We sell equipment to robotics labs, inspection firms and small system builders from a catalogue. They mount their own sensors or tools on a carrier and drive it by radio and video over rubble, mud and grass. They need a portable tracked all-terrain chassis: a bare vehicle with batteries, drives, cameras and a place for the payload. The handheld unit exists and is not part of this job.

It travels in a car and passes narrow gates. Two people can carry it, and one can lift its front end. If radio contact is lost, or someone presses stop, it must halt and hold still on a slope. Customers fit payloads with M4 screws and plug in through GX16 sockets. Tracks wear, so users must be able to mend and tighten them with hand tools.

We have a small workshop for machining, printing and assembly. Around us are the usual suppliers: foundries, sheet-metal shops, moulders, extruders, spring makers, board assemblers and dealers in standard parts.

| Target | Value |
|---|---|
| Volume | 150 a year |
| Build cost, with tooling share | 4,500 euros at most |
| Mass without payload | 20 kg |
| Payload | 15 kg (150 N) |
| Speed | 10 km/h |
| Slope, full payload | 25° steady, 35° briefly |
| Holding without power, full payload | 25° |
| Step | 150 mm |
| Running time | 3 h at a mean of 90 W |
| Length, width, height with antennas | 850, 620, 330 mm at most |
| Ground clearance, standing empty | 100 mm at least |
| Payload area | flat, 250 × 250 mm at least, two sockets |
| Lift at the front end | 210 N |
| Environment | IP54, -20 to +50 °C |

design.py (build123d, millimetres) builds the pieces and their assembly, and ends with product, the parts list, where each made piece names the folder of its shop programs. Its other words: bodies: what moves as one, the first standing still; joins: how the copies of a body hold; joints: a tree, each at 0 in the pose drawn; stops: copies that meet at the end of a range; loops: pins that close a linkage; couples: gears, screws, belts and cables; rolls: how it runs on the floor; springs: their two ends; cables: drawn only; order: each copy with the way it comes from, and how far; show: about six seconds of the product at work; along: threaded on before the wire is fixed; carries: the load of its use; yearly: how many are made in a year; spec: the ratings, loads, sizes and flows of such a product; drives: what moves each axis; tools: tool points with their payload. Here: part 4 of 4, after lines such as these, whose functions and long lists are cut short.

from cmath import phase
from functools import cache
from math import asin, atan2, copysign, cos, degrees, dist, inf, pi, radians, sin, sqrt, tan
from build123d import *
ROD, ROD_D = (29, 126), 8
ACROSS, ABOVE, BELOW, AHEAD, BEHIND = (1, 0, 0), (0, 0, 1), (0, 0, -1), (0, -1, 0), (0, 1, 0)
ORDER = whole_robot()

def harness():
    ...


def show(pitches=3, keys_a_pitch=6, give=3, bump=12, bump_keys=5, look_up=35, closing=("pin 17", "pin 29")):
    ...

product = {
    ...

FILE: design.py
    # Rails: 29.6 V, 30 A from the two packs, each through a fuse and an ideal diode, so that neither can feed the other; each is charged through a diode of its own;
    #        from there through a solid-state switch and a 15 A fuse to each driver board, which draws 14 A at most and gives its motor 20 A, 40 A at peak;
    #        12 V 3 A from the main board for radio, cameras, lamps and payload sockets; 3.3 V for its controller; 12 V and 3.3 V on each driver board.
    # Each motor: three phases, Hall sensors and thermistor, and the brake's coil, each on a lead from its driver board; RS-485 and enable from the main board.
    #        The driver pulses the brake's coil down to its rated 24 V, by the rail that it measures.
    # Braking current lifts the right motor rail to 36 V, where a comparator switches in the resistor (330 W); the left rail feeds it through the two switches.
    # Cameras: supply from the main board, video through it to the radio. The payload sockets have an RS-485 bus of their own. The main switch in the tail feeds the 12 V supply.
    # Enable runs from a timer, which drops 0.1 s after the controller's last pulse, through the stop button in the tail. Without it, and with no program's help,
    #        the motor rail opens, the gate drivers shut down and the brakes close.
    # Speed changes are ramped at 0.3 g at most, which keeps the hull level; a stop from the handheld unit, or 0.5 s without radio, ramps down so and then drops enable. There is no fan.
    # Each lead ends in a plug in its board's socket; it is drawn down to the board without the plug
    "cables": harness(),
    "order": ORDER,
    "show": show(),
    "spec": {"grams": 20000, "size": [558, 753, 257], "volts": 29.6, "watts": 90, "ip": 54, "run_hours": 3, "use": "vehicle, outdoor", "celsius": [-20, 50],
             "loads": [{"on": "Cross rod-1", "newtons": 210, "way": ABOVE, "at": [0, *ROD]}]},
}
